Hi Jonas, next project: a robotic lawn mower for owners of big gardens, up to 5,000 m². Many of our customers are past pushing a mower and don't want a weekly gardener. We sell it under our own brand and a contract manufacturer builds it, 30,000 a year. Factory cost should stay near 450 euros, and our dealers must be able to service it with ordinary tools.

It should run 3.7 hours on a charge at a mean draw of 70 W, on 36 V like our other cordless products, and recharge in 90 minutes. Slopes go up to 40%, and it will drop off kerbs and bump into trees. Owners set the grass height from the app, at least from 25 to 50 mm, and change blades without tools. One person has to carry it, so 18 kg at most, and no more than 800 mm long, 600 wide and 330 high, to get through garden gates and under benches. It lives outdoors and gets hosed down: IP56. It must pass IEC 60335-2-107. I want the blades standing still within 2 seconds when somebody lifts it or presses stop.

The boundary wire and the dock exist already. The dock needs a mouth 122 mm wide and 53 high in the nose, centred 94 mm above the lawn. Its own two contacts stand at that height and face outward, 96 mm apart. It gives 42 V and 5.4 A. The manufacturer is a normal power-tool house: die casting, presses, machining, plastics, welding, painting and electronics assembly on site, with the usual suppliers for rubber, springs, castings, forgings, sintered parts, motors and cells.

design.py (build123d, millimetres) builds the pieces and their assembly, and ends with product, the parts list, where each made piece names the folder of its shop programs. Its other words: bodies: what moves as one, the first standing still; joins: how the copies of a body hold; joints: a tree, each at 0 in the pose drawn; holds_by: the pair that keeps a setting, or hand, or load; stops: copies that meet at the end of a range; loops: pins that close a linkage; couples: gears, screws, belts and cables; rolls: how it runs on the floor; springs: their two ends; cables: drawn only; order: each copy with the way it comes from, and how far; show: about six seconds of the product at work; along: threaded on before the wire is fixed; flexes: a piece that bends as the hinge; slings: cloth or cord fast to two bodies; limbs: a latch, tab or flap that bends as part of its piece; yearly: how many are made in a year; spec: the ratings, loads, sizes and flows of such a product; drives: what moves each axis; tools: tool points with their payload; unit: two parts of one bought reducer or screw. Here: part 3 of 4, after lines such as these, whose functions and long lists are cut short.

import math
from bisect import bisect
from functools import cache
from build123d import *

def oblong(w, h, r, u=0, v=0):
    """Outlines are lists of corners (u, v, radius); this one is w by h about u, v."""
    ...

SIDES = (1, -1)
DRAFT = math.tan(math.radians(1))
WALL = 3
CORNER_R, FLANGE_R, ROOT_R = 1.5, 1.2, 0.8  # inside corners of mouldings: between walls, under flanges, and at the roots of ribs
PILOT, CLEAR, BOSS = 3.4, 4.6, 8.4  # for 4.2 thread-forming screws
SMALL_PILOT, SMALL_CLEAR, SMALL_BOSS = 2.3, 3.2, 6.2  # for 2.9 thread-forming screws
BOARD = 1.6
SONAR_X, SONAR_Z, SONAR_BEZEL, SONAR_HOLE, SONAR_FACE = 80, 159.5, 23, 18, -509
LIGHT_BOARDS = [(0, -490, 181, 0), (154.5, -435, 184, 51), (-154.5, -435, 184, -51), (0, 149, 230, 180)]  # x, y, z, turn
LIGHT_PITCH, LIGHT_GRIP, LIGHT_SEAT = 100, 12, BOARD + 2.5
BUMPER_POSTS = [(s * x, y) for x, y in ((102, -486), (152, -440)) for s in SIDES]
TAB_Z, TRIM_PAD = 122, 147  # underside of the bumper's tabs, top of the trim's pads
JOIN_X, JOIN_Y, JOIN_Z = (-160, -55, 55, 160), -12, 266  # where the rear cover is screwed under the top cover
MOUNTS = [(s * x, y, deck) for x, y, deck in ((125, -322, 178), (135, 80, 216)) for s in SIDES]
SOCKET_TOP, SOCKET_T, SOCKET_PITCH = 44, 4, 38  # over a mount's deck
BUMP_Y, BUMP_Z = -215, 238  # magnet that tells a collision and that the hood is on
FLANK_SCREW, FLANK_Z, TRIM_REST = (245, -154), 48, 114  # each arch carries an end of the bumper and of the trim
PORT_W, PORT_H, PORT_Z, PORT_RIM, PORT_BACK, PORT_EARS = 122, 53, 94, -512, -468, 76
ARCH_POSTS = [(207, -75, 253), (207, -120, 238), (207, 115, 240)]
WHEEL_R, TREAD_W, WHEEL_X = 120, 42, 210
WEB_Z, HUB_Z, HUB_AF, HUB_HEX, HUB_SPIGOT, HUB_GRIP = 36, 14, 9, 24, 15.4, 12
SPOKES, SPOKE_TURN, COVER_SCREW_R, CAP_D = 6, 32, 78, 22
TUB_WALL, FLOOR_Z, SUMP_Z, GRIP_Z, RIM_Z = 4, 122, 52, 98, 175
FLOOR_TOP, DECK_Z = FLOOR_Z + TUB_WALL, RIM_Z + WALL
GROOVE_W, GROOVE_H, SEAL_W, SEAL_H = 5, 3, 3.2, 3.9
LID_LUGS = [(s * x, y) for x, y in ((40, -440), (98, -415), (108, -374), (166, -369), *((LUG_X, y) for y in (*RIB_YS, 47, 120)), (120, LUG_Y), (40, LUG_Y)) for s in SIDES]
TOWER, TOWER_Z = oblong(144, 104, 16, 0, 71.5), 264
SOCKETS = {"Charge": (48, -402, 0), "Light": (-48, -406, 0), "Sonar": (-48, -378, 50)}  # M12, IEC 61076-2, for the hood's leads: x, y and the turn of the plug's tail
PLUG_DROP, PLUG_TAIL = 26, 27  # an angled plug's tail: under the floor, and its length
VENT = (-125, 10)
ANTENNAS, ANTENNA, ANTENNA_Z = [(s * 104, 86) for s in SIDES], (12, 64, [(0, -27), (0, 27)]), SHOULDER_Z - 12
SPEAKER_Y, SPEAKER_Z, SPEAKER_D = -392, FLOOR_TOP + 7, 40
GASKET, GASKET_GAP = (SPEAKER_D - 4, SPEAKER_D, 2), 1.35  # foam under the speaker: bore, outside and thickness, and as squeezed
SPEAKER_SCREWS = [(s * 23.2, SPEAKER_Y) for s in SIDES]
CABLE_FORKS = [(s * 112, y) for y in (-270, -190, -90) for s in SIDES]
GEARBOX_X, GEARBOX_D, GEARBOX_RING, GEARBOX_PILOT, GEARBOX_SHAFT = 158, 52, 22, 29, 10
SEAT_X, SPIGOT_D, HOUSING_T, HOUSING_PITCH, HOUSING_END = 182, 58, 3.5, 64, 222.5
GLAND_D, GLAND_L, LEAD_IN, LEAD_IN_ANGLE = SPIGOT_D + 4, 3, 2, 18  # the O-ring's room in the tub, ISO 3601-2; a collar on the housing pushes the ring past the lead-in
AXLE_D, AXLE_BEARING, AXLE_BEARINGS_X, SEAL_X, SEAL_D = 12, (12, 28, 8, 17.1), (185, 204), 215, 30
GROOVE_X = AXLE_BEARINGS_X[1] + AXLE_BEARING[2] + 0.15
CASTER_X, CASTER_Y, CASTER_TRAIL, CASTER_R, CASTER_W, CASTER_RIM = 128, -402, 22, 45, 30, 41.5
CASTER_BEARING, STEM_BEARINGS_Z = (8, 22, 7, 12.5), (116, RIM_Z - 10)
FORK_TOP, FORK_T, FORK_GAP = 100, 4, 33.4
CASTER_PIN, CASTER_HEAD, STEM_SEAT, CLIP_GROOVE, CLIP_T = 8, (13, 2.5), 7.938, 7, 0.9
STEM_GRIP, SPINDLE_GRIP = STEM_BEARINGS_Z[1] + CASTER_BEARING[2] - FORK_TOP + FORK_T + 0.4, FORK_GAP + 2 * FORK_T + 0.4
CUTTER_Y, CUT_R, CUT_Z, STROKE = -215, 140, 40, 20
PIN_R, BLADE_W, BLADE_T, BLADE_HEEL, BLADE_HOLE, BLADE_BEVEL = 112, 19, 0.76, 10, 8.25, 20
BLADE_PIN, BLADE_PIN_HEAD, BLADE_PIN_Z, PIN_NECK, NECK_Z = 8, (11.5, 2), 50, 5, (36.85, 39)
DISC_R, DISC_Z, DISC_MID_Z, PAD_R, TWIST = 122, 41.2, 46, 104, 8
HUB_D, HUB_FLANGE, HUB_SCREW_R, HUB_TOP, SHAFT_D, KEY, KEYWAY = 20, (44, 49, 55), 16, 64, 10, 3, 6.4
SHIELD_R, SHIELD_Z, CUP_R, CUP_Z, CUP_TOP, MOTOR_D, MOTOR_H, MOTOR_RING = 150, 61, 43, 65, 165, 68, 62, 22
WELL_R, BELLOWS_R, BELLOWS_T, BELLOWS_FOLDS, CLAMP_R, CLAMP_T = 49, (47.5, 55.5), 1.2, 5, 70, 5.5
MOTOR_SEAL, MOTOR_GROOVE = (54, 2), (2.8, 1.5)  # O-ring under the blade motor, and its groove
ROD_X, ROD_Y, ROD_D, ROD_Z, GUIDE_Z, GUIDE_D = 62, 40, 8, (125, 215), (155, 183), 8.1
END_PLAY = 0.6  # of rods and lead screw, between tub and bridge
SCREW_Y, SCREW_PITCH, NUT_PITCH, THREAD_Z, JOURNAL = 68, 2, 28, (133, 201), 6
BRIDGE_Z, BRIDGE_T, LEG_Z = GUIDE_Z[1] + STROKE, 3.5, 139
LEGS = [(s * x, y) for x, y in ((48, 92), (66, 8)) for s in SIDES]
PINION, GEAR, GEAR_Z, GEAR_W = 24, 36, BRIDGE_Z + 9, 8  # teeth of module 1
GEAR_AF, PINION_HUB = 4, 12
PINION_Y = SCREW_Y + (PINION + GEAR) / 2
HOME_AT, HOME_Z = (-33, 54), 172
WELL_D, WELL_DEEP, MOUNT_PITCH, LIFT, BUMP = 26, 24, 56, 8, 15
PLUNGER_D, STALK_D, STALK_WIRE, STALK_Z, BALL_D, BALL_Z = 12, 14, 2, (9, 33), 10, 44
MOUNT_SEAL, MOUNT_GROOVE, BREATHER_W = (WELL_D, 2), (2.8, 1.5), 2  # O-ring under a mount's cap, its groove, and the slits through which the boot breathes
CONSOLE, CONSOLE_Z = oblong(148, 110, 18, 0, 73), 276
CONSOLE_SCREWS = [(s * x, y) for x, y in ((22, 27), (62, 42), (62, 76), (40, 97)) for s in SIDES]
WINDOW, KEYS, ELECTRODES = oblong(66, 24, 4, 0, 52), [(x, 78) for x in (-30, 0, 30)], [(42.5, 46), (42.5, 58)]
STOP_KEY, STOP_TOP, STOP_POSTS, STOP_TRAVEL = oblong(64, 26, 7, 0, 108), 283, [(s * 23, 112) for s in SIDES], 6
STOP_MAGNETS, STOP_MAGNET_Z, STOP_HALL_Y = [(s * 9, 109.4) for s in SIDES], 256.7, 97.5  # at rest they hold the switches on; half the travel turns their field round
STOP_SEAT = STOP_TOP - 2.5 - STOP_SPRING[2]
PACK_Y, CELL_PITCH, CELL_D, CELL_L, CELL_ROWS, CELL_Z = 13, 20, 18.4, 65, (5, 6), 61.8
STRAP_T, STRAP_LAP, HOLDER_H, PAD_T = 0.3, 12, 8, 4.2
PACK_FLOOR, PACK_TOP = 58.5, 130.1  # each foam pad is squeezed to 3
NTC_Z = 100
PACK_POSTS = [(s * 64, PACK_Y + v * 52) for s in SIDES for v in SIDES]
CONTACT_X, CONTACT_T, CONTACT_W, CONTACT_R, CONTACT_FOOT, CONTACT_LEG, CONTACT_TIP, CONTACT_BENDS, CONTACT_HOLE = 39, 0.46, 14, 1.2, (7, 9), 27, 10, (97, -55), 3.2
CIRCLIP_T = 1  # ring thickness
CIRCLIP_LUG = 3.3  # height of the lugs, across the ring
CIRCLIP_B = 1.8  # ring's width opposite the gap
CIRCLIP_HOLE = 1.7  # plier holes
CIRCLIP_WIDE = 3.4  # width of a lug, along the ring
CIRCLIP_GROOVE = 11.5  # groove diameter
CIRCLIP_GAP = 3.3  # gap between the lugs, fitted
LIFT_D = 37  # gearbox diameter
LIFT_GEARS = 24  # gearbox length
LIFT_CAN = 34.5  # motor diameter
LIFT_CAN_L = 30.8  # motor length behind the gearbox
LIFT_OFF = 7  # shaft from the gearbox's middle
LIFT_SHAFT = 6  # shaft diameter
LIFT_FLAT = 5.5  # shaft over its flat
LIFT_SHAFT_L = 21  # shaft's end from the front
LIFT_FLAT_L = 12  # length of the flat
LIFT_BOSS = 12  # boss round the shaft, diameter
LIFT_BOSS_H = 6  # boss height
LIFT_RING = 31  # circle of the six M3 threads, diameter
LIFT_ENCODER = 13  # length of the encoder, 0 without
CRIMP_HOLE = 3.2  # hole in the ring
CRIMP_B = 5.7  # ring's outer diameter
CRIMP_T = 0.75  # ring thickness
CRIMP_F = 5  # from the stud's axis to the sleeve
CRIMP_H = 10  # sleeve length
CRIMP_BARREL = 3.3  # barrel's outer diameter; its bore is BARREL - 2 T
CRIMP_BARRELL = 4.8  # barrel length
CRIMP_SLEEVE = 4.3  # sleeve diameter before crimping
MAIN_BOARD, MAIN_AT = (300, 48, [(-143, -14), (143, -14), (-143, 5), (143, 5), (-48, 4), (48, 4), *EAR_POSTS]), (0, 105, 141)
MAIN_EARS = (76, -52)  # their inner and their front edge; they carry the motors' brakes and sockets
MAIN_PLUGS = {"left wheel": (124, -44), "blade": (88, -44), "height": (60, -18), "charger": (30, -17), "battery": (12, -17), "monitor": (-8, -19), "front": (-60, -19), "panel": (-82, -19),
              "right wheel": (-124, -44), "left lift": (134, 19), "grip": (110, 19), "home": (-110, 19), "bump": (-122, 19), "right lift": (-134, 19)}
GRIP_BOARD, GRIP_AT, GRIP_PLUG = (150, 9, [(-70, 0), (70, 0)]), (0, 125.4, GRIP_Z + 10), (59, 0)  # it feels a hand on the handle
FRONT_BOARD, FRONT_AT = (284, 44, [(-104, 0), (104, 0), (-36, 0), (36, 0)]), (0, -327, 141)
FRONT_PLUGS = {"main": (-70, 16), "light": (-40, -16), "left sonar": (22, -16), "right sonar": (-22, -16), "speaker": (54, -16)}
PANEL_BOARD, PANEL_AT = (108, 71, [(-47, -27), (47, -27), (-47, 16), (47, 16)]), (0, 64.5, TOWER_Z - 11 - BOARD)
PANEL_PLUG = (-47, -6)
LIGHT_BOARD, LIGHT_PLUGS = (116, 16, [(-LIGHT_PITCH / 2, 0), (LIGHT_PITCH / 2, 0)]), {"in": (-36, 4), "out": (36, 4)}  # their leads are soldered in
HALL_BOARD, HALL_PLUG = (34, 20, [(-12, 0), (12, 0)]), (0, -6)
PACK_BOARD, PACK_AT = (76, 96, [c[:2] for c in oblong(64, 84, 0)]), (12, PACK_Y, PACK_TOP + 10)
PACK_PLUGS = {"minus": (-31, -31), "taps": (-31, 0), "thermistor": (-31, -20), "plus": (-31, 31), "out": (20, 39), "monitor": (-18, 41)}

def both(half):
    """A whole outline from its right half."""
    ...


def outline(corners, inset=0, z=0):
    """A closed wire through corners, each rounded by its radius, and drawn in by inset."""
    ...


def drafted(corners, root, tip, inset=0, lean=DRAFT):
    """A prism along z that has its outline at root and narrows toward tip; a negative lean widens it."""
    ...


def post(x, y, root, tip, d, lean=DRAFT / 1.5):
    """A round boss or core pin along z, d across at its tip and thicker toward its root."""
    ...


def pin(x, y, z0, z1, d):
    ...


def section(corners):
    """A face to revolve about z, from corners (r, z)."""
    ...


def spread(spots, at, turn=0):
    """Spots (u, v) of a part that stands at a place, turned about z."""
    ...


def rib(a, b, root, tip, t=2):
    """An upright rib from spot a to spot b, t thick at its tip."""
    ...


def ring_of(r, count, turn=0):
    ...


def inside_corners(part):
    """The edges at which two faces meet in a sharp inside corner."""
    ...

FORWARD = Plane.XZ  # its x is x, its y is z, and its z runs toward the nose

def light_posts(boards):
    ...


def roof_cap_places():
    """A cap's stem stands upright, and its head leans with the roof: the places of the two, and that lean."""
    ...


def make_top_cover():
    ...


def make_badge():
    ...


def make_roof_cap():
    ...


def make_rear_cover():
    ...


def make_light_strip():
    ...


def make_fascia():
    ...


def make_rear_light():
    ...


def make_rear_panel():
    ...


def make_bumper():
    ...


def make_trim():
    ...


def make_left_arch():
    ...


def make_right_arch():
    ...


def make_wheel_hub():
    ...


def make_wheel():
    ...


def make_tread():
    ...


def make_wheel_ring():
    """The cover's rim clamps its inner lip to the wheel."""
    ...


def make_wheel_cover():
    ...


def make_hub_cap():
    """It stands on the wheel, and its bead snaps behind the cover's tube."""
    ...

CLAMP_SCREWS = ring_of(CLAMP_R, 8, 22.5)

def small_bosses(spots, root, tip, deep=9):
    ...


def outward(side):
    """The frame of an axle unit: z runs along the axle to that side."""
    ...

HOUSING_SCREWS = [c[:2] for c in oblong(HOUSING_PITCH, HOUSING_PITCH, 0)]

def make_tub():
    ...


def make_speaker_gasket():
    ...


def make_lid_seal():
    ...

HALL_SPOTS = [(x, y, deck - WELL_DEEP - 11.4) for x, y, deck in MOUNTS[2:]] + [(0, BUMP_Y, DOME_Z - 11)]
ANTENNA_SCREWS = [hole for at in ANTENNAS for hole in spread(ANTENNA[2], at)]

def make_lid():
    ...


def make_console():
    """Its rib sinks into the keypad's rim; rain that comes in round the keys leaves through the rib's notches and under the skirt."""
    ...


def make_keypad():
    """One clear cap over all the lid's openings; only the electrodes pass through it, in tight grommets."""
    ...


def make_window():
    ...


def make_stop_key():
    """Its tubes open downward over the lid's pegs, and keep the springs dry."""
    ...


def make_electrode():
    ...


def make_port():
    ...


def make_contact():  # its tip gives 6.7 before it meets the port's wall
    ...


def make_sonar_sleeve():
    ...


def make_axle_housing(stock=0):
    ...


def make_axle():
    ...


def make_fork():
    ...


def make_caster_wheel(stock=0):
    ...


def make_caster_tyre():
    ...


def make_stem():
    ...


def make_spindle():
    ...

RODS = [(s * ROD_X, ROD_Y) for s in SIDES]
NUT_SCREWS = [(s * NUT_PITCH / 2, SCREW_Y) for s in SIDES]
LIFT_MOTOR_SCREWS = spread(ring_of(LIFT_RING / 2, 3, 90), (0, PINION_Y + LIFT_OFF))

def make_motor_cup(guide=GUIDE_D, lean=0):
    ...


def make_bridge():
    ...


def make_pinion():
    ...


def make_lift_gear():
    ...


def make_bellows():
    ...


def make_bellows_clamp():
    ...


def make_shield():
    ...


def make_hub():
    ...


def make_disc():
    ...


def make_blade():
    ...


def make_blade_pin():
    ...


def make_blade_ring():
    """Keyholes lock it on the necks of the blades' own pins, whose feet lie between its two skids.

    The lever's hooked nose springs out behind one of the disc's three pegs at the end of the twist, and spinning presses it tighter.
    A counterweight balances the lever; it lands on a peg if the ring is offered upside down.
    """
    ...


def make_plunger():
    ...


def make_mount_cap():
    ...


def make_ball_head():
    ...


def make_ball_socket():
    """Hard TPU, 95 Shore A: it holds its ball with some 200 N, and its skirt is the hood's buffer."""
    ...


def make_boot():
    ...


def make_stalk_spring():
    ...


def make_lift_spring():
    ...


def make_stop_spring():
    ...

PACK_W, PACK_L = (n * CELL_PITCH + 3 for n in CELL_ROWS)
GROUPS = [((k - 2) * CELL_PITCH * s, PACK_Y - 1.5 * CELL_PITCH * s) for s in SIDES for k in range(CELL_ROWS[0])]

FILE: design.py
def grid(across_, along):
    return [((i - (across_ - 1) / 2) * CELL_PITCH, (k - (along - 1) / 2) * CELL_PITCH) for i in range(across_) for k in range(along)]


def make_cell_holder():
    a, b = CELL_ROWS
    edges = [(s * (PACK_W / 2 - 3.6), y) for _, y in grid(1, b - 1) for s in SIDES] + [(x, s * (PACK_L / 2 - 3.6)) for x, _ in grid(a - 1, 1) for s in SIDES]
    with BuildPart() as holder:
        add(drafted(oblong(PACK_W, PACK_L, CELL_PITCH / 2 + 1.5), 0, HOLDER_H))
        add([post(x, y, HOLDER_H, 0, d, 1.2 * DRAFT) for spots, d in ((grid(a, b), CELL_D + 0.12), (grid(a - 1, b - 1), 6.2), (edges, 3.4)) for x, y in spots], mode=Mode.SUBTRACT)
    return holder.part


def strap_holes(across_, along):
    """Slots (from, to, width) that part the weld spots over each cell."""
    return [((x, y - 3), (x, y + 3), 1) for x, y in grid(across_, along)]


def strap_outline(across_, along):
    return oblong((across_ - 1) * CELL_PITCH + STRAP_LAP, (along - 1) * CELL_PITCH + STRAP_LAP + 2, 2)


def strap(across_, along):
    with BuildPart() as sheet:
        extrude(Face(outline(strap_outline(across_, along))), amount=STRAP_T, dir=(0, 0, 1))
        with BuildSketch():
            for a, b, w in strap_holes(across_, along):
                SlotCenterPoint(((a[0] + b[0]) / 2, (a[1] + b[1]) / 2), b, w)
        extrude(amount=STRAP_T, mode=Mode.SUBTRACT)
    return sheet.part


def make_cell_strap():
    return strap(2, 3)


def make_cross_strap():
    return strap(1, 6)


def make_end_strap():
    return strap(1, 3)


PAD_OUTLINE, PAD_HOLE = oblong(PACK_W - 3, PACK_L - 3, 10), ((-2 * CELL_PITCH, -1.6 * CELL_PITCH), (-2 * CELL_PITCH, 1.6 * CELL_PITCH), 9)


def make_cell_pad():
    with BuildPart() as pad:
        extrude(Face(outline(PAD_OUTLINE)), amount=PAD_T, dir=(0, 0, 1))
        with BuildSketch():
            SlotCenterPoint((PAD_HOLE[0][0], 0), *PAD_HOLE[1:])  # way for the leads
        extrude(amount=PAD_T, mode=Mode.SUBTRACT)
    return pad.part


def pack_flange(root, tip):
    ears = [drafted(oblong(2 * PACK_POSTS[0][0] + 14, 14, 6.5, 0, y), root, tip) for _, y in PACK_POSTS[:2]]
    return drafted(oblong(PACK_W + 9, PACK_L + 9, 15, 0, PACK_Y), root, tip).fuse(*ears) - [post(x, y, tip, root, CLEAR) for x, y in PACK_POSTS]


def make_battery_case():
    plan, floor = oblong(PACK_W + 0.4, PACK_L + 0.4, CELL_PITCH / 2 + 1.5, 0, PACK_Y), SUMP_Z + TUB_WALL + 0.4  # it hangs by its flange
    with BuildPart() as case:
        add([drafted(plan, floor, PACK_TOP, -2.2, -DRAFT / 1.7), pack_flange(PACK_TOP, PACK_TOP - WALL)])
        fillet(inside_corners(case.part), ROOT_R)
        add(drafted(plan, PACK_FLOOR, PACK_TOP, 0, -DRAFT / 1.7), mode=Mode.SUBTRACT)
        fillet(inside_corners(case.part).group_by(Axis.Z)[0], CORNER_R)
        fillet(case.faces().sort_by(Axis.Z)[0].edges(), CORNER_R + 2)
    return case.part


def make_battery_cover():
    top = PACK_TOP + 2.5
    posts, pilots = small_bosses(spread(PACK_BOARD[2], PACK_AT), top - 1, PACK_AT[2], 8.6)
    with BuildPart() as cover:
        add(pack_flange(PACK_TOP, top))
        add(posts + [rib((-50, PACK_Y + y), (50, PACK_Y + y), top - 1, top + 4, 1.6) for y in (-54, -42, 54)] + [rib((x, PACK_Y - 54), (x, PACK_Y + 54), top - 1, top + 4, 1.6) for x in (-50, -20, 0, 20, 50)])
        add(pilots + [pin(GROUPS[0][0], PACK_Y + y, PACK_TOP, top, 10) for y in (-31, 0, 31)], mode=Mode.SUBTRACT)
    return cover.part


# ---------------------------------------------------------------- Circuit boards, bare
def bare_board(length, width, holes, hole=SMALL_CLEAR):
    with BuildPart() as board:
        with BuildSketch():
            RectangleRounded(length, width, 2)
            with Locations(*holes):
                Circle(hole / 2, mode=Mode.SUBTRACT)
        extrude(amount=BOARD)
    return board.part


def main_outline():
    (length, width, _), (inner, front) = MAIN_BOARD, MAIN_EARS
    return outline(both([(0, -width / 2, 0), (inner, -width / 2, 2), (inner, front, 2), (length / 2, front, 2), (length / 2, width / 2, 2), (0, width / 2, 0)]))


def make_main_board():
    with BuildPart() as board:
        extrude(Face(main_outline()), amount=BOARD, dir=(0, 0, 1))
        with Locations(*MAIN_BOARD[2]):
            Hole(SMALL_CLEAR / 2, 2 * BOARD)
    return board.part


def make_grip_board():
    return bare_board(*GRIP_BOARD)


def make_front_board():
    return bare_board(*FRONT_BOARD)


def make_panel_board():
    return bare_board(*PANEL_BOARD)


def make_light_board():
    return bare_board(*LIGHT_BOARD, CLEAR)


def make_hall_board():
    return bare_board(*HALL_BOARD)


def make_bump_board():
    return bare_board(*HALL_BOARD)


def make_battery_board():
    with BuildPart() as board:
        add(bare_board(*PACK_BOARD))
        with Locations(PACK_PLUGS["plus"], PACK_PLUGS["minus"]):
            Hole(1.75 / 2, 2 * BOARD)  # for the cells' leads
    return board.part


def turned(corners, *cuts):
    with BuildPart() as part:
        revolve(section(corners), Axis.Z)
        if cuts:
            add(list(cuts), mode=Mode.SUBTRACT)
    return part.part


def hexagon(af, z0, z1):
    return drafted(ring_of(af / math.sqrt(3), 6), z0, z1, 0, 0)


def cross_recess(d, top):
    return [drafted(oblong(w, h, 0), top - 0.4 * d, top, 0, 0) for w, h in ((d, d / 5), (d / 5, d))]


def tapping_screw(d, length):
    head, high = 1.9 * d, 0.83 * d
    return turned([(0, -length), (0.1 * d, -length), (d / 2, 0.8 * d - length), (d / 2, 0), (head / 2, 0), (head / 2, 0.58 * high), (0.62 * d, high), (0, high)], *cross_recess(d, high))


def cap_screw(d, length, head, key):
    return turned([(0, -length), (0.39 * d, -length), (d / 2, 0.11 * d - length), (d / 2, 0), (head / 2, 0), (head / 2, 0.9 * d), (0.45 * head, d), (0, d)], hexagon(key, 0.45 * d, d))


def flange_screw(d, length, flange, af, high):
    with BuildPart() as screw:
        revolve(section([(0, -length), (0.39 * d, -length), (d / 2, 0.11 * d - length), (d / 2, 0), (flange / 2, 0), (flange / 2, 1.1), (af / 2 - 0.2, 2.2), (0, 2.2)]), Axis.Z)
        add(hexagon(af, 1, high))
    return screw.part


def pan_screw(d, length):
    return turned([(0, -length), (0.39 * d, -length), (d / 2, 0.12 * d - length), (d / 2, 0), (2.8, 0), (2.8, 1.1), (1.6, 2.4), (0, 2.4)], *cross_recess(d, 2.4))


def sleeve(bore, outside, length):
    return turned([(bore / 2, 0), (outside / 2, 0), (outside / 2, length), (bore / 2, length)])


def nut(d, af, high):
    with BuildPart() as part:
        add(hexagon(af, 0, high))
        Hole(d / 2, 2 * high)
    return part.part


def inner_ring(bore, outside, width, race):
    return sleeve(bore, race, width)


def outer_ring(bore, outside, width, race):
    r, rim = race / 2 + 0.05, outside / 2 - (outside - bore) / 7
    return turned([(r, 0.3), (rim, 0.3), (rim, 0), (outside / 2, 0), (outside / 2, width), (rim, width), (rim, width - 0.3), (r, width - 0.3)])


def open_ring(groove, outside, t, gap):
    """An E-clip, as it sits in its groove."""
    with BuildPart() as ring:
        with BuildSketch():
            Circle(outside / 2)
            Circle(groove / 2, mode=Mode.SUBTRACT)
            Rectangle(outside, gap, align=(Align.MIN, Align.CENTER), mode=Mode.SUBTRACT)
        extrude(amount=t)
    return ring.part


def o_ring(bore, cord):
    with BuildPart() as ring:
        Torus((bore + cord) / 2, cord / 2)
    return ring.part


def make_shaft_seal():
    r, out = AXLE_D / 2, SEAL_D / 2
    return turned([(r + 2, 0), (out, 0), (out, 7), (r + 1.6, 7), (r, 6.5), (r + 1.5, 5.2), (r, 2)], turned([(r + 3, 0), (out - 2, 0), (out - 2, 5), (r + 3, 5)]))


def make_flanged_bush():
    return turned([(3.01, -4), (5, -4), (5, 0), (7, 0), (7, 2), (3.01, 2)])


def make_guide_rod():
    r, length = ROD_D / 2, ROD_Z[1] - ROD_Z[0]
    return turned([(0, 0), (r - 0.8, 0), (r, 0.8), (r, length - 0.8), (r - 0.8, length), (0, length)])


def disc_magnet(d, high):
    return turned([(0, 0), (d / 2, 0), (d / 2, high), (0, high)])


def make_thermistor():
    """A film that lies on a cell's side."""
    with BuildPart() as film:
        revolve(section(oblong(0.6, 12, 0, CELL_D / 2 + 0.33, -6)), Axis.Z, 24)
    return film.part


def make_cell():
    r = CELL_D / 2
    return turned([(0, 0), (r - 0.4, 0), (r, 0.5), (r, 63.3), (r - 0.4, 63.8), (3.3, 63.8), (3.3, CELL_L), (0, CELL_L)])


def make_wheel_motor():
    z, r = GEARBOX_X, GEARBOX_D / 2
    shape = [(0, z - 90), (r - 4, z - 90), (r - 2, z - 88), (r - 2, z - 46), (r, z - 45), (r, z), (GEARBOX_PILOT / 2, z), (GEARBOX_PILOT / 2, z + 2), (5.03, z + 2), (5.03, z - 14), (0, z - 14)]
    return turned(shape, *(pin(x, y, z - 10, z, 4) for x, y in ring_of(GEARBOX_RING, 4)))


def make_wheel_motor_shaft():
    z, r = GEARBOX_X, GEARBOX_SHAFT / 2
    with BuildPart() as shaft:
        revolve(section([(0, z - 13.9), (r, z - 13.9), (r, z + 19.5), (r - 0.5, z + 20), (0, z + 20)]), Axis.Z)
        add(drafted(oblong(KEY, KEY, 0, r - 0.3, 0), z + 3, z + 19, 0, 0))  # its parallel key
    return shaft.part


def make_blade_motor():
    z, r = CUP_Z + WALL, MOTOR_D / 2
    shape = [(6.03, CUP_Z), (12, CUP_Z), (12, z), (r, z), (r, z + 10), (r - 1, z + 10), (r - 1, z + MOTOR_H - 3), (r - 4, z + MOTOR_H), (0, z + MOTOR_H), (0, z + 20), (6.03, z + 20)]
    return turned(shape, *(pin(x, y, z, z + 9, 4) for x, y in ring_of(MOTOR_RING, 4)))


def make_blade_motor_shaft():
    low, r = DISC_MID_Z + 0.5, SHAFT_D / 2
    with BuildPart() as shaft:
        revolve(section([(2.5, low), (r - 0.5, low), (r, low + 0.5), (r, HUB_TOP), (6, HUB_TOP), (6, CUP_Z + WALL + 19.9), (0, CUP_Z + WALL + 19.9), (0, low + 13), (2.5, low + 13)]), Axis.Z)
        add(drafted(oblong(KEY, KEY, 0, r - 0.3, 0), low + 3, low + 15, 0, 0))  # its parallel key
    return shaft.part


def make_lead_screw():
    (low, high), r, groove = THREAD_Z, JOURNAL / 2 - 0.01, GEAR_Z + GEAR_W + 0.2
    return turned([(0, low - 6), (r, low - 6), (r, low), (5, low), (5, high - END_PLAY), (r, high - END_PLAY), (r, groove), (1.6, groove), (1.6, groove + 0.65), (2, groove + 0.65), (2, groove + 2), (0, groove + 2)],
                  *(drafted(oblong(8, 2, 0, 0, s * (GEAR_AF / 2 + 1)), GEAR_Z, groove, 0, 0) for s in SIDES))


def make_lock_nut():
    with BuildPart() as part:
        add([hexagon(5.5, 0, 2.4), post(0, 0, 2.4, 4, 4.4, 0.25)])
        Hole(1.5, 8)
    return part.part


def make_lead_nut():
    with BuildPart() as part:
        add([pin(0, 0, -8, 7, 16), drafted(oblong(NUT_PITCH + 8, 18, 6), 0, WALL, 0, 0)])
        add([pin(0, 0, -8, 7, 10.1), *(pin(s * NUT_PITCH / 2, 0, 0, WALL, SMALL_CLEAR) for s in SIDES)], mode=Mode.SUBTRACT)
    return part.part


def make_sonar():
    return turned([(0, -0.3), (7.4, -0.3), (7.75, -0.7), (7.75, -12), (3.5, -12), (3.5, -16), (0, -16)])


def make_speaker():
    r = SPEAKER_D / 2
    return turned([(0, 1.5), (r - 2.6, 0.7), (r - 2.6, 0), (r, 0), (r, 1.5), (r - 2, 1.5), (16.3, 3.7), (8.5, 3.7), (8.5, 5.5), (0, 5.5)])


def make_vent():
    return turned([(0, 6), (8, 6, 1.5), (8, 0), (6, 0), (6, -9), (5.4, -10), (4, -10), (4, 3), (0, 3)])


def make_socket():
    """An M12 panel socket, sealed and potted on its leads."""
    with BuildPart() as socket:
        add([hexagon(19, -3.5, 0), pin(0, 0, 0, 10, 16)])
        add(pin(0, 0, -3.5, 4.5, 12), mode=Mode.SUBTRACT)
    return socket.part


def make_plug():
    """An angled M12 plug, moulded on its leads; only its ring turns."""
    with BuildPart() as plug_:
        revolve(section([(0, 4.5), (6, 4.5), (6, -4), (7.5, -4), (7.5, -15), (6, -15), (6, -PLUG_DROP - 6, 3), (0, -PLUG_DROP - 6)]), Axis.Z)
        add(FORWARD * post(0, -PLUG_DROP, 0, PLUG_TAIL, 9, DRAFT))
    return plug_.part


def make_circlip_ring():
    inner = CIRCLIP_GROOVE / 2  # it sits on the groove's floor
    across = CIRCLIP_GAP / 2 + CIRCLIP_WIDE / 2  # from the middle to a plier hole
    with BuildPart() as ring:
        with BuildSketch() as flat:
            with Locations((0, 0.2 * CIRCLIP_B)):
                Circle(inner + 0.8 * CIRCLIP_B)  # off centre: the ring thins towards its lugs
            with Locations((-across, -0.6 * inner), (across, -0.6 * inner)):
                Rectangle(CIRCLIP_WIDE, inner + CIRCLIP_LUG, align=(Align.CENTER, Align.MAX))
            Circle(inner + CIRCLIP_LUG, mode=Mode.INTERSECT)
            Circle(inner, mode=Mode.SUBTRACT)
            Rectangle(CIRCLIP_GAP, inner + 2 * CIRCLIP_LUG, align=(Align.CENTER, Align.MAX), mode=Mode.SUBTRACT)
            fillet(flat.vertices(), 0.15 * CIRCLIP_B)
            down = math.sqrt((inner + CIRCLIP_LUG - CIRCLIP_HOLE) ** 2 - across**2)
            with Locations((-across, -down), (across, -down)):
                Circle(CIRCLIP_HOLE / 2, mode=Mode.SUBTRACT)  # for the pliers
        extrude(amount=CIRCLIP_T)
    return ring.part

def make_lift_motor():
    end = -LIFT_GEARS - LIFT_CAN_L
    top = Align.CENTER, Align.CENTER, Align.MAX
    with BuildPart() as motor:
        with Locations((0, -LIFT_OFF, 0)):
            Cylinder(LIFT_D / 2, 3, align=top)  # front plate
            Cylinder(LIFT_D / 2 - 0.3, LIFT_GEARS, align=top)
            with Locations((0, 0, 1 - LIFT_GEARS)):
                Cylinder(LIFT_D / 2, 1, align=top)
            with Locations((0, 0, -LIFT_GEARS)):
                Cylinder(LIFT_CAN / 2, LIFT_CAN_L, align=top)
            with PolarLocations(LIFT_RING / 2, 6, 30):
                Cylinder(1.5, 6, mode=Mode.SUBTRACT)
        fillet(motor.edges().filter_by(GeomType.CIRCLE).group_by(Axis.Z)[0], 2)
        Cylinder(LIFT_BOSS / 2, LIFT_BOSS_H, align=(Align.CENTER, Align.CENTER, Align.MIN))
        Cylinder(LIFT_SHAFT / 2 + 0.03, 2 * LIFT_BOSS_H, mode=Mode.SUBTRACT)
        with Locations((0, -LIFT_OFF, end)):
            Cylinder(5, 2.5, align=top)  # rear bearing
        with Locations((-11, -LIFT_OFF, end), (11, -LIFT_OFF, end)):
            Box(0.5, 3, 6, align=top)  # terminals
        if LIFT_ENCODER:
            with Locations((0, -LIFT_OFF, end - 2.5)):
                Cylinder(LIFT_CAN / 2 - 1, 1.6, align=top)  # its board, on the rear bearing and terminals
                Cylinder(7, LIFT_ENCODER - 2.5, align=top)  # magnet on the motor's rear shaft
                with Locations((0, -11, 0)):
                    Box(15, 6, 7, align=top)  # plug for six wires
    return motor.part


def make_lift_shaft():
    with BuildPart() as shaft:
        with Locations((0, 0, -LIFT_BOSS_H + 0.1)):
            Cylinder(LIFT_SHAFT / 2, LIFT_SHAFT_L + LIFT_BOSS_H - 0.1, align=(Align.CENTER, Align.CENTER, Align.MIN))
        chamfer(shaft.edges().group_by(Axis.Z)[-1], 0.5)
        with Locations((0, LIFT_FLAT - LIFT_SHAFT / 2, LIFT_SHAFT_L - LIFT_FLAT_L)):
            Box(LIFT_SHAFT, LIFT_SHAFT, LIFT_FLAT_L, align=(Align.CENTER, Align.MIN, Align.MIN), mode=Mode.SUBTRACT)
    return shaft.part


def make_crimp_terminal():
    with BuildPart() as terminal:
        with BuildSketch():
            Circle(CRIMP_B / 2)
            with Locations((CRIMP_F / 2 - 0.1, 0)):
                Rectangle(CRIMP_F - 0.2, 0.85 * CRIMP_BARREL)  # the neck, which runs into the barrel
            Circle(CRIMP_HOLE / 2, mode=Mode.SUBTRACT)
        extrude(amount=CRIMP_T)
        with BuildSketch(Plane.YZ.offset(CRIMP_F - 0.8)):
            with Locations((0, CRIMP_BARREL / 2)):
                Circle(CRIMP_BARREL / 2)
                Circle(CRIMP_BARREL / 2 - CRIMP_T, mode=Mode.SUBTRACT)
        extrude(amount=CRIMP_BARRELL)
    return terminal.part


def make_crimp_sleeve():
    with BuildPart() as sleeve:
        with BuildSketch(Plane.YZ.offset(CRIMP_F)):
            with Locations((0, CRIMP_BARREL / 2)):
                Circle(CRIMP_SLEEVE / 2)
                Circle(CRIMP_BARREL / 2 + 0.03, mode=Mode.SUBTRACT)
        extrude(amount=CRIMP_H)
        fillet(sleeve.edges().filter_by(GeomType.CIRCLE).group_by(Axis.X)[-1].sort_by(SortBy.RADIUS)[-1], 0.2)
    return sleeve.part


# ---------------------------------------------------------------- Places
def down(spots, z=None):
    """Places for screws that point down."""
    return [Location((p[0], p[1], p[2] if z is None else z)) for p in spots]


def up(spots, z=None):
    return [at * Rot(180, 0, 0) for at in down(spots, z)]


HERE = Location()
AXLES = [outward(s) for s in SIDES]
WHEELS = [at * Pos(0, 0, WHEEL_X) for at in AXLES]
CUTTER = Location((0, CUTTER_Y, 0))
CASTERS = [Location((s * CASTER_X, CASTER_Y, 0)) for s in SIDES]
SPINDLES = [at * Location((0, CASTER_TRAIL, CASTER_R), (0, s * 90, 0)) for at, s in zip(CASTERS, SIDES)]
CASTER_BEARINGS = [at * Pos(0, 0, z) for at in CASTERS for z in STEM_BEARINGS_Z] + [at * Pos(0, 0, z) for at in SPINDLES for z in (-CASTER_W / 2, CASTER_W / 2 - CASTER_BEARING[2])]
AXLE_BEARINGS = [at * Pos(0, 0, x) for at in AXLES for x in AXLE_BEARINGS_X]
MOUNT_PLACES = down(MOUNTS)
SOCKET_SCREWS = [at * spot for at in MOUNT_PLACES for spot in up([(s * SOCKET_PITCH / 2, 0) for s in SIDES], SOCKET_TOP - SOCKET_T)]
SOCKET_PLACES = {name: Location((x, y, FLOOR_Z), (0, 0, turn)) for name, (x, y, turn) in SOCKETS.items()}
LIGHT_PLACES = [Location(b[:3], (0, 0, b[3])) for b in LIGHT_BOARDS]
HALL_BOARDS = [*(Location((x, y, z - BOARD)) for x, y, z in HALL_SPOTS), CUTTER * Location((*HOME_AT, BRIDGE_Z - 4), (180, 0, 0))]
PINION_AT = CUTTER * Location((0, PINION_Y, BRIDGE_Z), (0, 0, 180 / PINION))
SONARS = [Location((s * SONAR_X, SONAR_FACE, SONAR_Z), (90, 0, 0)) for s in SIDES]
CONTACTS = [Location((s * CONTACT_X, PORT_BACK - 2.5, PORT_Z), (90, 0, 0)) * Rot(0, 0, 90 - s * 90) for s in SIDES]
TERMINALS = [Location((s * CONTACT_X, PORT_BACK + 1, PORT_Z), (-90, 0, -90)) for s in SIDES]
CELLS = [Location((x, y + v, CELL_Z)) if k % 2 else Location((x, y + v, CELL_Z + CELL_L), (180, 0, 0)) for k, (x, y) in enumerate(GROUPS) for _, v in grid(1, 3)]
NTC_AT = Location((GROUPS[0][0], PACK_Y - CELL_PITCH / 2, NTC_Z), (0, 0, 33))
STRAP_Z = (CELL_Z - STRAP_T, CELL_Z + CELL_L)
LINKS = [k for k in range(len(GROUPS) - 1) if k != CELL_ROWS[0] - 1]  # a strap joins group k to the next, below and above in turn
STRAPS = [Location(((GROUPS[k][0] + GROUPS[k + 1][0]) / 2, GROUPS[k][1], STRAP_Z[k % 2])) for k in LINKS]
BOARD_SCREWS = {
    "tub": down(spread(MAIN_BOARD[2], MAIN_AT) + spread(FRONT_BOARD[2], FRONT_AT), MAIN_AT[2] + BOARD),
    "grip": down(spread(GRIP_BOARD[2], GRIP_AT), GRIP_AT[2] + BOARD),
    "battery": down(spread(PACK_BOARD[2], PACK_AT), PACK_AT[2] + BOARD),
    "bridge": [HALL_BOARDS[3] * Pos(*hole, BOARD) for hole in HALL_BOARD[2]],
    "lid": [*up(spread(PANEL_BOARD[2], PANEL_AT), PANEL_AT[2]), *(spot for at in HALL_SPOTS for spot in up(spread(HALL_BOARD[2], at), at[2] - BOARD)), *up(ANTENNA_SCREWS, ANTENNA_Z - BOARD)]}

if __name__ == "__main__":
    wheel, wheel_hub, tread, wheel_ring, wheel_cover, hub_cap = make_wheel(), make_wheel_hub(), make_tread(), make_wheel_ring(), make_wheel_cover(), make_hub_cap()
    housing, axle, wheel_motor, wheel_shaft, shaft_seal = make_axle_housing(), make_axle(), make_wheel_motor(), make_wheel_motor_shaft(), make_shaft_seal()
    fork, caster_wheel, caster_tyre, stem, spindle = make_fork(), make_caster_wheel(), make_caster_tyre(), make_stem(), make_spindle()
    plunger, mount_cap, ball_head, ball_socket, boot = make_plunger(), make_mount_cap(), make_ball_head(), make_ball_socket(), make_boot()
    stalk_spring, lift_spring, stop_spring, mount_seal = make_stalk_spring(), make_lift_spring(), make_stop_spring(), o_ring(*MOUNT_SEAL)
    cell, holder, cell_strap, end_strap, cell_pad = make_cell(), make_cell_holder(), make_cell_strap(), make_end_strap(), make_cell_pad()
    blade, blade_pin, rod, flanged_bush = make_blade(), make_blade_pin(), make_guide_rod(), make_flanged_bush()
    magnet, lift_magnet, antenna, socket, angled_plug = disc_magnet(6, 3), disc_magnet(10, 5), bare_board(*ANTENNA), make_socket(), make_plug()
    light_board, hall_board, sonar, sonar_sleeve = make_light_board(), make_hall_board(), make_sonar(), make_sonar_sleeve()
    contact, terminal, terminal_sleeve, electrode, roof_cap = make_contact(), make_crimp_terminal(), make_crimp_sleeve(), make_electrode(), make_roof_cap()
    axle_inner, axle_outer, caster_inner, caster_outer = (ring(*size) for size in (AXLE_BEARING, CASTER_BEARING) for ring in (inner_ring, outer_ring))
    small, short, medium, long_, longer, longest = (tapping_screw(*size) for size in ((2.9, 9.5), (4.2, 13), (4.2, 16), (4.2, 19), (4.2, 25), (4.2, 38)))
    m4x10, m4x12, m4x14, m6x12, m3x6, m3x10 = cap_screw(4, 10, 7, 3), cap_screw(4, 12, 7, 3), cap_screw(4, 14, 7, 3), flange_screw(6, 12, 14.2, 10, 6.6), pan_screw(3, 6), pan_screw(3, 10)
    lock_nut, socket_nut, spacer, m3_washer, housing_seal = make_lock_nut(), nut(16, 22, 5), sleeve(3.2, 5, WALL), sleeve(3.2, 7, 0.5), o_ring(SPIGOT_D - 0.5, 2.5)
    circlip, e_clip = make_circlip_ring(), open_ring(CLIP_GROOVE, 14, CLIP_T, 5.8)
    bonded_seal, m4_washer, m6_washer, m8_washer = sleeve(4.1, 7, 1), sleeve(4.3, 12, 1), sleeve(6.4, 18, 1.6), sleeve(8.4, 16, 1.6)
    assembly = Compound(children=[
        HERE * make_tub(),  # Tub-1
        HERE * make_lid(),  # Lid-1
        HERE * make_lid_seal(),  # Lid seal-1
        *[at * long_ for at in up(LID_LUGS, RIM_Z - GROOVE_H - WALL)],  # Lid screw
        SOCKET_PLACES["Charge"] * socket,  # Charge socket-1
        SOCKET_PLACES["Charge"] * angled_plug,  # Charge plug-1
        SOCKET_PLACES["Light"] * socket,  # Light socket-1
        SOCKET_PLACES["Light"] * angled_plug,  # Light plug-1
        SOCKET_PLACES["Sonar"] * socket,  # Sonar socket-1
        SOCKET_PLACES["Sonar"] * angled_plug,  # Sonar plug-1
        *[at * Pos(0, 0, TUB_WALL) * socket_nut for at in SOCKET_PLACES.values()],  # Socket nut
        Location((*VENT, DECK_Z)) * make_vent(),  # Vent-1
        Location((*VENT, RIM_Z - 5)) * nut(12, 17, 5),  # Vent nut-1
        Location((0, SPEAKER_Y, SPEAKER_Z - (GASKET_GAP + GASKET[2]) / 2)) * make_speaker_gasket(),  # Speaker gasket-1
        Location((0, SPEAKER_Y, SPEAKER_Z)) * make_speaker(),  # Speaker-1
        *[at * sleeve(3.2, 9, 0.8) for at in down(SPEAKER_SCREWS, SPEAKER_Z + 1.5)],  # Speaker washer
        *[at * small for at in down(SPEAKER_SCREWS, SPEAKER_Z + 2.3)],  # Speaker screw
        Location(MAIN_AT) * make_main_board(),  # Main board-1
        Location(FRONT_AT) * make_front_board(),  # Front board-1
        Location(PANEL_AT) * make_panel_board(),  # Panel board-1
        Location(PACK_AT) * make_battery_board(),  # Battery board-1
        Location(GRIP_AT) * make_grip_board(),  # Grip board-1
        *[HALL_BOARDS[k] * hall_board for k in (0, 1, 3)],  # Hall board
        HALL_BOARDS[2] * make_bump_board(),  # Bump board-1
        Location((*ANTENNAS[0], ANTENNA_Z - BOARD)) * antenna,  # Wi-Fi antenna-1
        Location((*ANTENNAS[1], ANTENNA_Z - BOARD)) * antenna,  # Mobile antenna-1
        *[at * small for places in BOARD_SCREWS.values() for at in places],  # Board screw
        HERE * make_console(),  # Console-1
        HERE * make_keypad(),  # Keypad-1
        HERE * make_window(),  # Window-1
        HERE * make_stop_key(),  # Stop key-1
        *[at * stop_spring for at in down(STOP_POSTS, STOP_SEAT)],  # Stop spring
        *[at * electrode for at in down(ELECTRODES, CONSOLE_Z)],  # Rain electrode
        *[at * small for at in down(CONSOLE_SCREWS, TOWER_Z + 2)],  # Console screw
        HERE * make_battery_case(),  # Battery case-1
        HERE * make_battery_cover(),  # Battery cover-1
        *[at * cell for at in CELLS],  # Cell
        NTC_AT * make_thermistor(),  # Thermistor-1
        *[Location((0, PACK_Y, z), (turn, 0, 0)) * holder for z, turn in ((CELL_Z + 2, 0), (CELL_Z + CELL_L - 2, 180))],  # Cell holder
        *[at * cell_strap for at in STRAPS],  # Cell strap
        Location((GROUPS[CELL_ROWS[0]][0], PACK_Y, STRAP_Z[0])) * make_cross_strap(),  # Cross strap-1
        *[Location((*GROUPS[k], STRAP_Z[1])) * end_strap for k in (0, -1)],  # End strap
        *[Location((0, PACK_Y, z)) * cell_pad for z in (PACK_FLOOR, PACK_TOP - PAD_T)],  # Cell pad
        *[at * medium for at in down(PACK_POSTS, PACK_TOP + 2.5)],  # Battery screw
        *[at * housing for at in AXLES],  # Axle housing
        *[at * Pos(0, 0, SEAT_X - LEAD_IN - GLAND_L / 2) * housing_seal for at in AXLES],  # Housing seal
        *[at * Pos(x, y, SEAT_X + HOUSING_T) * medium for at in AXLES for x, y in HOUSING_SCREWS],  # Housing screw
        *[at * wheel_motor for at in AXLES],  # Wheel motor
        *[at * wheel_shaft for at in AXLES],  # Wheel motor shaft
        *[at * Pos(x, y, GEARBOX_X + 4) * bonded_seal for at in AXLES for x, y in ring_of(GEARBOX_RING, 4)],  # Screw seal
        *[at * Pos(x, y, GEARBOX_X + 5) * m4x12 for at in AXLES for x, y in ring_of(GEARBOX_RING, 4)],  # Gearbox screw
        *[at * axle for at in AXLES],  # Axle
        *[at * axle_inner for at in AXLE_BEARINGS],  # Axle bearing inner
        *[at * axle_outer for at in AXLE_BEARINGS],  # Axle bearing outer
        *[at * Pos(0, 0, GROOVE_X + 0.05) * circlip for at in AXLES],  # Axle circlip
        *[at * Pos(0, 0, SEAL_X) * shaft_seal for at in AXLES],  # Shaft seal
        *[at * wheel for at in WHEELS],  # Wheel
        *[at * wheel_hub for at in WHEELS],  # Wheel hub
        *[at * tread for at in WHEELS],  # Tread
        *[at * wheel_ring for at in WHEELS],  # Wheel ring
        *[at * wheel_cover for at in WHEELS],  # Wheel cover
        *[at * hub_cap for at in WHEELS],  # Hub cap
        *[at * spot * small for at in WHEELS for spot in up(ring_of(COVER_SCREW_R, 3, SPOKE_TURN + 30), WEB_Z)],  # Cover screw
        *[at * Pos(0, 0, WEB_Z + WALL) * m6_washer for at in WHEELS],  # Wheel washer
        *[at * Pos(0, 0, WEB_Z + WALL + 1.6) * m6x12 for at in WHEELS],  # Wheel screw
        *[at * fork for at in CASTERS],  # Fork
        *[at * Location((0, 0, FORK_TOP - FORK_T), (180, 0, 0)) * stem for at in CASTERS],  # Stem
        *[at * Pos(0, 0, FORK_TOP - FORK_T + STEM_GRIP + 0.03) * e_clip for at in CASTERS],  # Stem clip
        *[at * caster_wheel for at in SPINDLES],  # Caster wheel
        *[at * caster_tyre for at in SPINDLES],  # Caster tyre
        *[at * Pos(0, 0, SPINDLE_GRIP / 2) * spindle for at in SPINDLES],  # Spindle
        *[at * Pos(0, 0, -SPINDLE_GRIP / 2 - CLIP_T - 0.03) * e_clip for at in SPINDLES],  # Spindle clip
        *[at * Pos(0, 0, z) * m8_washer for at in SPINDLES for z in (-CASTER_W / 2 - 1.6, CASTER_W / 2)],  # Spindle washer
        *[at * caster_inner for at in CASTER_BEARINGS],  # Caster bearing inner
        *[at * caster_outer for at in CASTER_BEARINGS],  # Caster bearing outer
        *[CUTTER * at * rod for at in down(RODS, ROD_Z[0])],  # Guide rod
        CUTTER * make_bridge(),  # Bridge-1
        *[CUTTER * at * short for at in down(LEGS, LEG_Z + WALL)],  # Bridge screw
        CUTTER * Pos(0, SCREW_Y, THREAD_Z[0] - 2) * flanged_bush,  # Screw bush-1
        CUTTER * Location((0, SCREW_Y, THREAD_Z[1] + 2), (180, 0, 0)) * flanged_bush,  # Screw bush-2
        CUTTER * Pos(0, SCREW_Y) * make_lead_screw(),  # Lead screw-1
        CUTTER * Pos(0, SCREW_Y, CUP_TOP) * make_lead_nut(),  # Lead nut-1
        *[CUTTER * at * small for at in down(NUT_SCREWS, CUP_TOP + WALL)],  # Nut screw
        CUTTER * Pos(0, SCREW_Y, GEAR_Z) * make_lift_gear(),  # Lift gear-1
        CUTTER * Pos(0, SCREW_Y, GEAR_Z + GEAR_W + 0.23) * open_ring(3.2, 7, 0.6, 2.7),  # Gear clip-1
        CUTTER * Location((0, PINION_Y, BRIDGE_Z), (0, 0, 180)) * make_lift_motor(),  # Lift motor-1
        PINION_AT * make_lift_shaft(),  # Lift motor shaft-1
        PINION_AT * Pos(0, 0, GEAR_Z - BRIDGE_Z) * make_pinion(),  # Pinion-1
        *[CUTTER * at * m3x6 for at in down(LIFT_MOTOR_SCREWS, BRIDGE_Z + BRIDGE_T)],  # Lift motor screw
        CUTTER * make_motor_cup(),  # Motor cup-1
        CUTTER * Pos(0, 0, CUP_Z + WALL - MOTOR_GROOVE[1] / 2) * o_ring(*MOTOR_SEAL),  # Motor seal-1
        CUTTER * make_blade_motor(),  # Blade motor-1
        CUTTER * make_blade_motor_shaft(),  # Blade motor shaft-1
        *[CUTTER * at * m4_washer for at in up(ring_of(MOTOR_RING, 4), SHIELD_Z)],  # Shield washer
        *[CUTTER * at * m4x14 for at in up(ring_of(MOTOR_RING, 4), SHIELD_Z - 1)],  # Shield screw
        CUTTER * make_bellows(),  # Bellows-1
        CUTTER * make_bellows_clamp(),  # Bellows clamp-1
        *[CUTTER * at * medium for at in up(CLAMP_SCREWS, FLOOR_Z - CLAMP_T)],  # Clamp screw
        CUTTER * make_shield(),  # Shield-1
        CUTTER * make_hub(),  # Hub-1
        CUTTER * Pos(0, 0, DISC_MID_Z - 1) * sleeve(5.3, 15, 1),  # Hub washer-1
        CUTTER * Location((0, 0, DISC_MID_Z - 1), (180, 0, 0)) * cap_screw(5, 12, 8.5, 4),  # Hub screw-1
        CUTTER * make_disc(),  # Disc-1
        *[CUTTER * at * m4_washer for at in up(ring_of(HUB_SCREW_R, 3, 60), DISC_MID_Z)],  # Disc washer
        *[CUTTER * at * m4x10 for at in up(ring_of(HUB_SCREW_R, 3, 60), DISC_MID_Z - 1)],  # Disc screw
        *[CUTTER * at * blade_pin for at in down(ring_of(PIN_R, 3), BLADE_PIN_Z)],  # Blade pin
        *[CUTTER * Rot(0, 0, 120 * k) * Pos(PIN_R, 0, CUT_Z) * blade for k in range(3)],  # Blade
        CUTTER * make_blade_ring(),  # Blade ring-1
        *[at * plunger for at in MOUNT_PLACES],  # Plunger
        *[at * Pos(0, 0, WALL - WELL_DEEP) * lift_spring for at in MOUNT_PLACES],  # Lift spring
        *[at * Pos(0, 0, MOUNT_GROOVE[1] / 2) * mount_seal for at in MOUNT_PLACES],  # Mount seal
        *[at * mount_cap for at in MOUNT_PLACES],  # Mount cap
        *[at * Pos(0, s * MOUNT_PITCH / 2, WALL) * short for at in MOUNT_PLACES for s in SIDES],  # Cap screw
        *[at * Pos(0, 0, STALK_Z[0]) * stalk_spring for at in MOUNT_PLACES],  # Stalk spring
        *[at * ball_head for at in MOUNT_PLACES],  # Ball head
        *[at * boot for at in MOUNT_PLACES],  # Boot
        *[at * ball_socket for at in MOUNT_PLACES],  # Ball socket
        *[at * m4_washer for at in SOCKET_SCREWS],  # Socket washer
        *[at * Pos(0, 0, 1) * medium for at in SOCKET_SCREWS],  # Socket screw
        *[at * Pos(0, 0, -WELL_DEEP) * lift_magnet for at in MOUNT_PLACES],  # Lift magnet
        Location((0, BUMP_Y, BUMP_Z)) * lift_magnet,  # Bump magnet-1
        *[at * Rot(90, 0, 0) * Pos(0, 0, -2.5) * lift_magnet for at in down(STOP_MAGNETS, STOP_MAGNET_Z)],  # Stop magnet
        CUTTER * Pos(*HOME_AT, HOME_Z - 3) * magnet,  # Home magnet-1
        HERE * make_top_cover(),  # Top cover-1
        HERE * make_badge(),  # Badge-1
        *[at * roof_cap for at in roof_cap_places()[0]],  # Roof cap
        HERE * make_rear_cover(),  # Rear cover-1
        HERE * make_light_strip(),  # Light strip-1
        HERE * make_fascia(),  # Fascia-1
        HERE * make_trim(),  # Trim-1
        HERE * make_bumper(),  # Bumper-1
        HERE * make_port(),  # Port-1
        HERE * make_left_arch(),  # Left arch-1
        HERE * make_right_arch(),  # Right arch-1
        HERE * make_rear_light(),  # Rear light-1
        HERE * make_rear_panel(),  # Rear panel-1
        *[at * light_board for at in LIGHT_PLACES],  # Light board
        *[at * longer for at in up([(x, y, z - LIGHT_GRIP) for x, y, z in light_posts(LIGHT_BOARDS)])],  # Light screw
        *[at * longest for at in up(BUMPER_POSTS, TAB_Z)],  # Bumper screw
        *[at * short for at in up([(s * FLANK_SCREW[0], FLANK_SCREW[1]) for s in SIDES], FLANK_Z - 2.6)],  # Flank screw
        *[at * short for at in up([(s * x, y, z - 2.5) for s in SIDES for x, y, z in ARCH_POSTS])],  # Arch screw
        *[at * short for at in up([(x, JOIN_Y) for x in JOIN_X], JOIN_Z)],  # Seam screw
        *[Location((s * PORT_EARS, PORT_RIM + 6 + WALL, PORT_Z), (-90, 0, 0)) * short for s in SIDES],  # Port screw
        *[at * sonar_sleeve for at in SONARS],  # Sonar sleeve
        *[at * sonar for at in SONARS],  # Sonar
        *[at * contact for at in CONTACTS],  # Charging contact
        *[at * Pos(0, 0, CONTACT_T) * m3x10 for at in CONTACTS],  # Contact screw
        *[at * Pos(0, 0, -WALL) * spacer for at in CONTACTS],  # Contact spacer
        *[at * Pos(0, 0, -0.5) * m3_washer for at in TERMINALS],  # Contact washer
        *[at * terminal for at in TERMINALS],  # Ring terminal
        *[at * terminal_sleeve for at in TERMINALS],  # Terminal sleeve
        *[at * Pos(0, 0, CRIMP_T) * lock_nut for at in TERMINALS],  # Contact nut
    ])


# ---------------------------------------------------------------- Product
def copies(name, numbers):
    return [f"{name}-{k}" for k in (range(1, numbers + 1) if isinstance(numbers, int) else numbers)]


def each(k, *names):
    return [f"{name}-{k}" for name in names]


def share(name, k, count):
    """The copies of a piece that belong to the k-th of like units."""
    return copies(name, range((k - 1) * count + 1, k * count + 1))


def made(material, finish, *names, **more):
    return {name: {"folder": name.lower().replace(" ", "_"), "material": material, "finish": finish, **more} for name in names}


def bought(what, *names, **more):
    return {name: {"bought": what, **more} for name in names}


def tapped(d, pitch, spots, z0, z1, male=False):
    return [{"male": male, "d": d, "pitch": pitch, "from": [x, y, z0], "to": [x, y, z1]} for x, y in spots]


def put(names, way=None, travel=40, **more):
    return {"put": [names] if isinstance(names, str) else names, **({"from": list(way), "travel": travel} if way else {}), **more}


def group(name, way, travel, *steps):
    return [{"group": name, "steps": [s for step in steps for s in (step if isinstance(step, list) else [step])]}, put(f"@{name}", way, travel)]


ABOVE, BELOW, AHEAD, ASTERN = (0, 0, 1), (0, 0, -1), (0, -1, 0), (0, 1, 0)
HANDS = [(1, "left", (1, 0, 0), (-1, 0, 0)), (2, "right", (-1, 0, 0), (1, 0, 0))]


def board_screws(where):
    homes = [name for name, places in BOARD_SCREWS.items() for _ in places]
    return copies("Board screw", [k for k, name in enumerate(homes, 1) if name == where])


def bearing(kind, k):
    return each(k, f"{kind} bearing inner", f"{kind} bearing outer")


def axle_steps(k, hand, out, back):
    return group(f"{hand} axle unit", out, 150,
                 put(each(k, "Wheel motor", "Wheel motor shaft")), put(f"Axle-{k}", out),
                 group(f"{hand} axle housing", out, 100, put(f"Axle housing-{k}"), put(bearing("Axle", 2 * k - 1), back, 50), put(bearing("Axle", 2 * k), out)),
                 put(share("Screw seal", k, 4), out, 100), put(share("Gearbox screw", k, 4), out, 100), put(f"Axle circlip-{k}", out, 50), put(f"Shaft seal-{k}", out, 50), put(f"Housing seal-{k}", back, 130)) + [put(share("Housing screw", k, 4), out, 80)]


def caster_steps(k, hand, out, back):
    return [put(bearing("Caster", 2 * k - 1), BELOW), put(bearing("Caster", 2 * k), ABOVE),
            *group(f"{hand} caster", BELOW, 100, put(f"Fork-{k}"), put(f"Stem-{k}", BELOW, 150),
                   group(f"{hand} caster wheel", BELOW, 70, put(f"Caster wheel-{k}"), put(f"Caster tyre-{k}", in_place="poured"),
                         put(bearing("Caster", 2 * k + 3), back), put(bearing("Caster", 2 * k + 4), out)),
                   put(share("Spindle washer", k, 2), BELOW, 60), put(f"Spindle-{k}", out, 60), put(f"Spindle clip-{k}", (0, 0, out[0]), 20)), put(f"Stem clip-{k}", (-1, 0, 0), 14)]


def wheel_steps(k, hand, out, back):
    return group(f"{hand} wheel", out, 60, put(f"Wheel-{k}"), put(f"Tread-{k}", in_place="poured"), put(f"Wheel hub-{k}", back), put(f"Wheel ring-{k}", out), put(f"Wheel cover-{k}", out),
                 put(share("Cover screw", k, 3), back, 60)) + [put(f"{name}-{k}", out) for name in ("Wheel washer", "Wheel screw", "Hub cap")]


def cable(d, finish, *spots):
    """A lead through spots (x, y, z); a body's name among them holds from there on."""
    body, way = "chassis", []
    for spot in spots:
        body, way = (spot, way) if isinstance(spot, str) else (body, way + [(body, Vector(spot))])
    ahead = lambda k: ((way[min(k + 1, len(way) - 1)][1] - way[k][1]) / max((way[min(k + 1, len(way) - 1)][1] - way[k][1]).length, 1) ** 2
                       + (way[k][1] - way[max(k - 1, 0)][1]) / max((way[k][1] - way[max(k - 1, 0)][1]).length, 1) ** 2).normalized()
    return {"d": d, "finish": finish, "through": [[body, [round(v, 1) for v in at], [round(v, 3) for v in ahead(k)]] for k, (body, at) in enumerate(way)]}


def plug(board, spot, *reach):
    """A socket on a board, and the spots that its lead passes next: offsets in the board's frame."""
    at = board if isinstance(board, Location) else Location(board)
    return [tuple((at * Pos(spot[0] + u, spot[1] + v, BOARD + w)).position) for u, v, w in reach]


def upright(board, spot, u=0):
    return plug(board, spot, (u, 0, 1), (u, 0, 7))


def to_main(name, u=0):
    return upright(MAIN_AT, MAIN_PLUGS[name], u)[::-1]


def to_front(name, u=0):
    return upright(FRONT_AT, FRONT_PLUGS[name], u)[::-1]


def from_hall(k):
    return plug(HALL_BOARDS[k], HALL_PLUG, (0, 0, 2), (0, -7, 2))


def from_light(k, name):
    return plug(LIGHT_PLACES[k], LIGHT_PLUGS[name], (0, 0, 1.7), (0, 6, 1.7))


def from_plug(name, u=0):
    """Out of the tail of one of the hood's plugs, which are screwed on from below when the hood is in place."""
    return ["chassis", *(tuple((SOCKET_PLACES[name] * Pos(u, -PLUG_TAIL - v, -PLUG_DROP)).position) for v in (0, 8))]


def from_socket(name, u=0):
    return [tuple((SOCKET_PLACES[name] * Pos(u, 0, z)).position) for z in (10, 17)]


def along_floor(side, u, z):
    """From the nose through the cable forks of one side, and over that side's wheel motor."""
    return [*((x + u, y, z) for x, y in CABLE_FORKS if x * side > 0), (side * CABLE_FORKS[0][0] + u, 0, z + 20)]


RED, DARK, SIGNAL = "red plastic", "black plastic", "grey plastic"
POLES = ((RED, -2), (DARK, 2))
CABLES = [
    *(cable(2.4, colour, (*spot, STRAP_Z[1] + STRAP_T), (*spot, 143), (spot[0] + 10, spot[1], 153), *upright(PACK_AT, PACK_PLUGS[name])[::-1])
      for colour, name, spot in ((DARK, "minus", GROUPS[0]), (RED, "plus", GROUPS[-1]))),
    # The eleven tap wires, one from each strap, are one lead that begins under the cover
    cable(3, SIGNAL, (GROUPS[0][0], PACK_Y, STRAP_Z[1]), (GROUPS[0][0], PACK_Y, 145), (GROUPS[0][0] + 10, PACK_Y, 157), *upright(PACK_AT, PACK_PLUGS["taps"])[::-1]),
    *(cable(2.4, colour, *upright(PACK_AT, PACK_PLUGS["out"], u), (22 + u, 70, 166), *to_main("battery", u)) for colour, u in POLES),
    cable(3, SIGNAL, *upright(PACK_AT, PACK_PLUGS["monitor"]), (-7, 70, 164), *to_main("monitor")),
    *(cable(5, DARK, (out[0] * 80, 0, 143), (out[0] * 80, 0, 149), (out[0] * 92, 12, 168), (out[0] * 118, 44, 168), *to_main(f"{hand} wheel")) for _, hand, out, _ in HANDS),
    cable(5, DARK, "carriage", (10, CUTTER_Y - 18, CUP_Z + WALL + MOTOR_H), (10, CUTTER_Y - 18, 170), "chassis", (44, -240, 203), (72, -262, 178), (90, -296, 156), (109, -293, 140), *along_floor(1, -3, 131),
          (94, 42, 165), *to_main("blade")),
    cable(3.5, DARK, (0, CUTTER_Y + PINION_Y + 21, BRIDGE_Z - 61), (2, -88, 143), (50, -50, 158), (58, 40, 164), (60, 72, 164), *to_main("height")),
    cable(4, SIGNAL, *from_hall(3), (-28, -122, 190), (-42, -85, 172), (-70, -30, 166), (-74, 50, 164), (-102, 110, 163), *to_main("home")),

    cable(4, SIGNAL, *upright(GRIP_AT, GRIP_PLUG), (72, 124, 131), (110, 118, 133), (148, 114, 133), (157, 113, 146), (146, 113, 160), (120, 118, 162), *to_main("grip")),
    cable(4.5, SIGNAL, *upright(FRONT_AT, FRONT_PLUGS["main"]), (-84, -307, 164), (-106, -296, 148), *along_floor(-1, 0, 132), (-72, 68, 166), *to_main("front")),
    *(cable(1.2, colour, (10, SPEAKER_Y - u, SPEAKER_Z + 4), (22, SPEAKER_Y + 12 - u, 144), (46 + u, -358, 157), *to_front("speaker", u / 2)) for colour, u in POLES),
    # The lid's leads lie in loops, and are plugged in with the lid held 120 over the tub
    *(cable(4, SIGNAL, *from_hall(k), (s * 146, 58, 176), (s * 154, 38, 167), (s * 150, -25, 166), (s * 135, -42, 166), (s * 133, -15, 160), (s * 139, 40, 160), (s * 138, 100, 167), *to_main(f"{hand} lift"))
      for k, (s, (_, hand, *_)) in enumerate(zip(SIDES, HANDS))),
    cable(4, SIGNAL, *from_hall(2), (-16, -244, 220), (-44, -240, 217), (-62, -212, 222), (-76, -170, 220), (-78, -125, 204), (-76, -60, 176), (-80, 50, 168), (-112, 108, 168), *to_main("bump")),
    cable(4, SIGNAL, *plug(PANEL_AT, PANEL_PLUG, (0, 0, -BOARD - 1), (0, 0, -14)), (-47, 42, 214), (-40, -30, 208), (-40, -52, 192), (-48, -30, 178), (-62, 50, 180), (-79, 78, 170), *to_main("panel")),
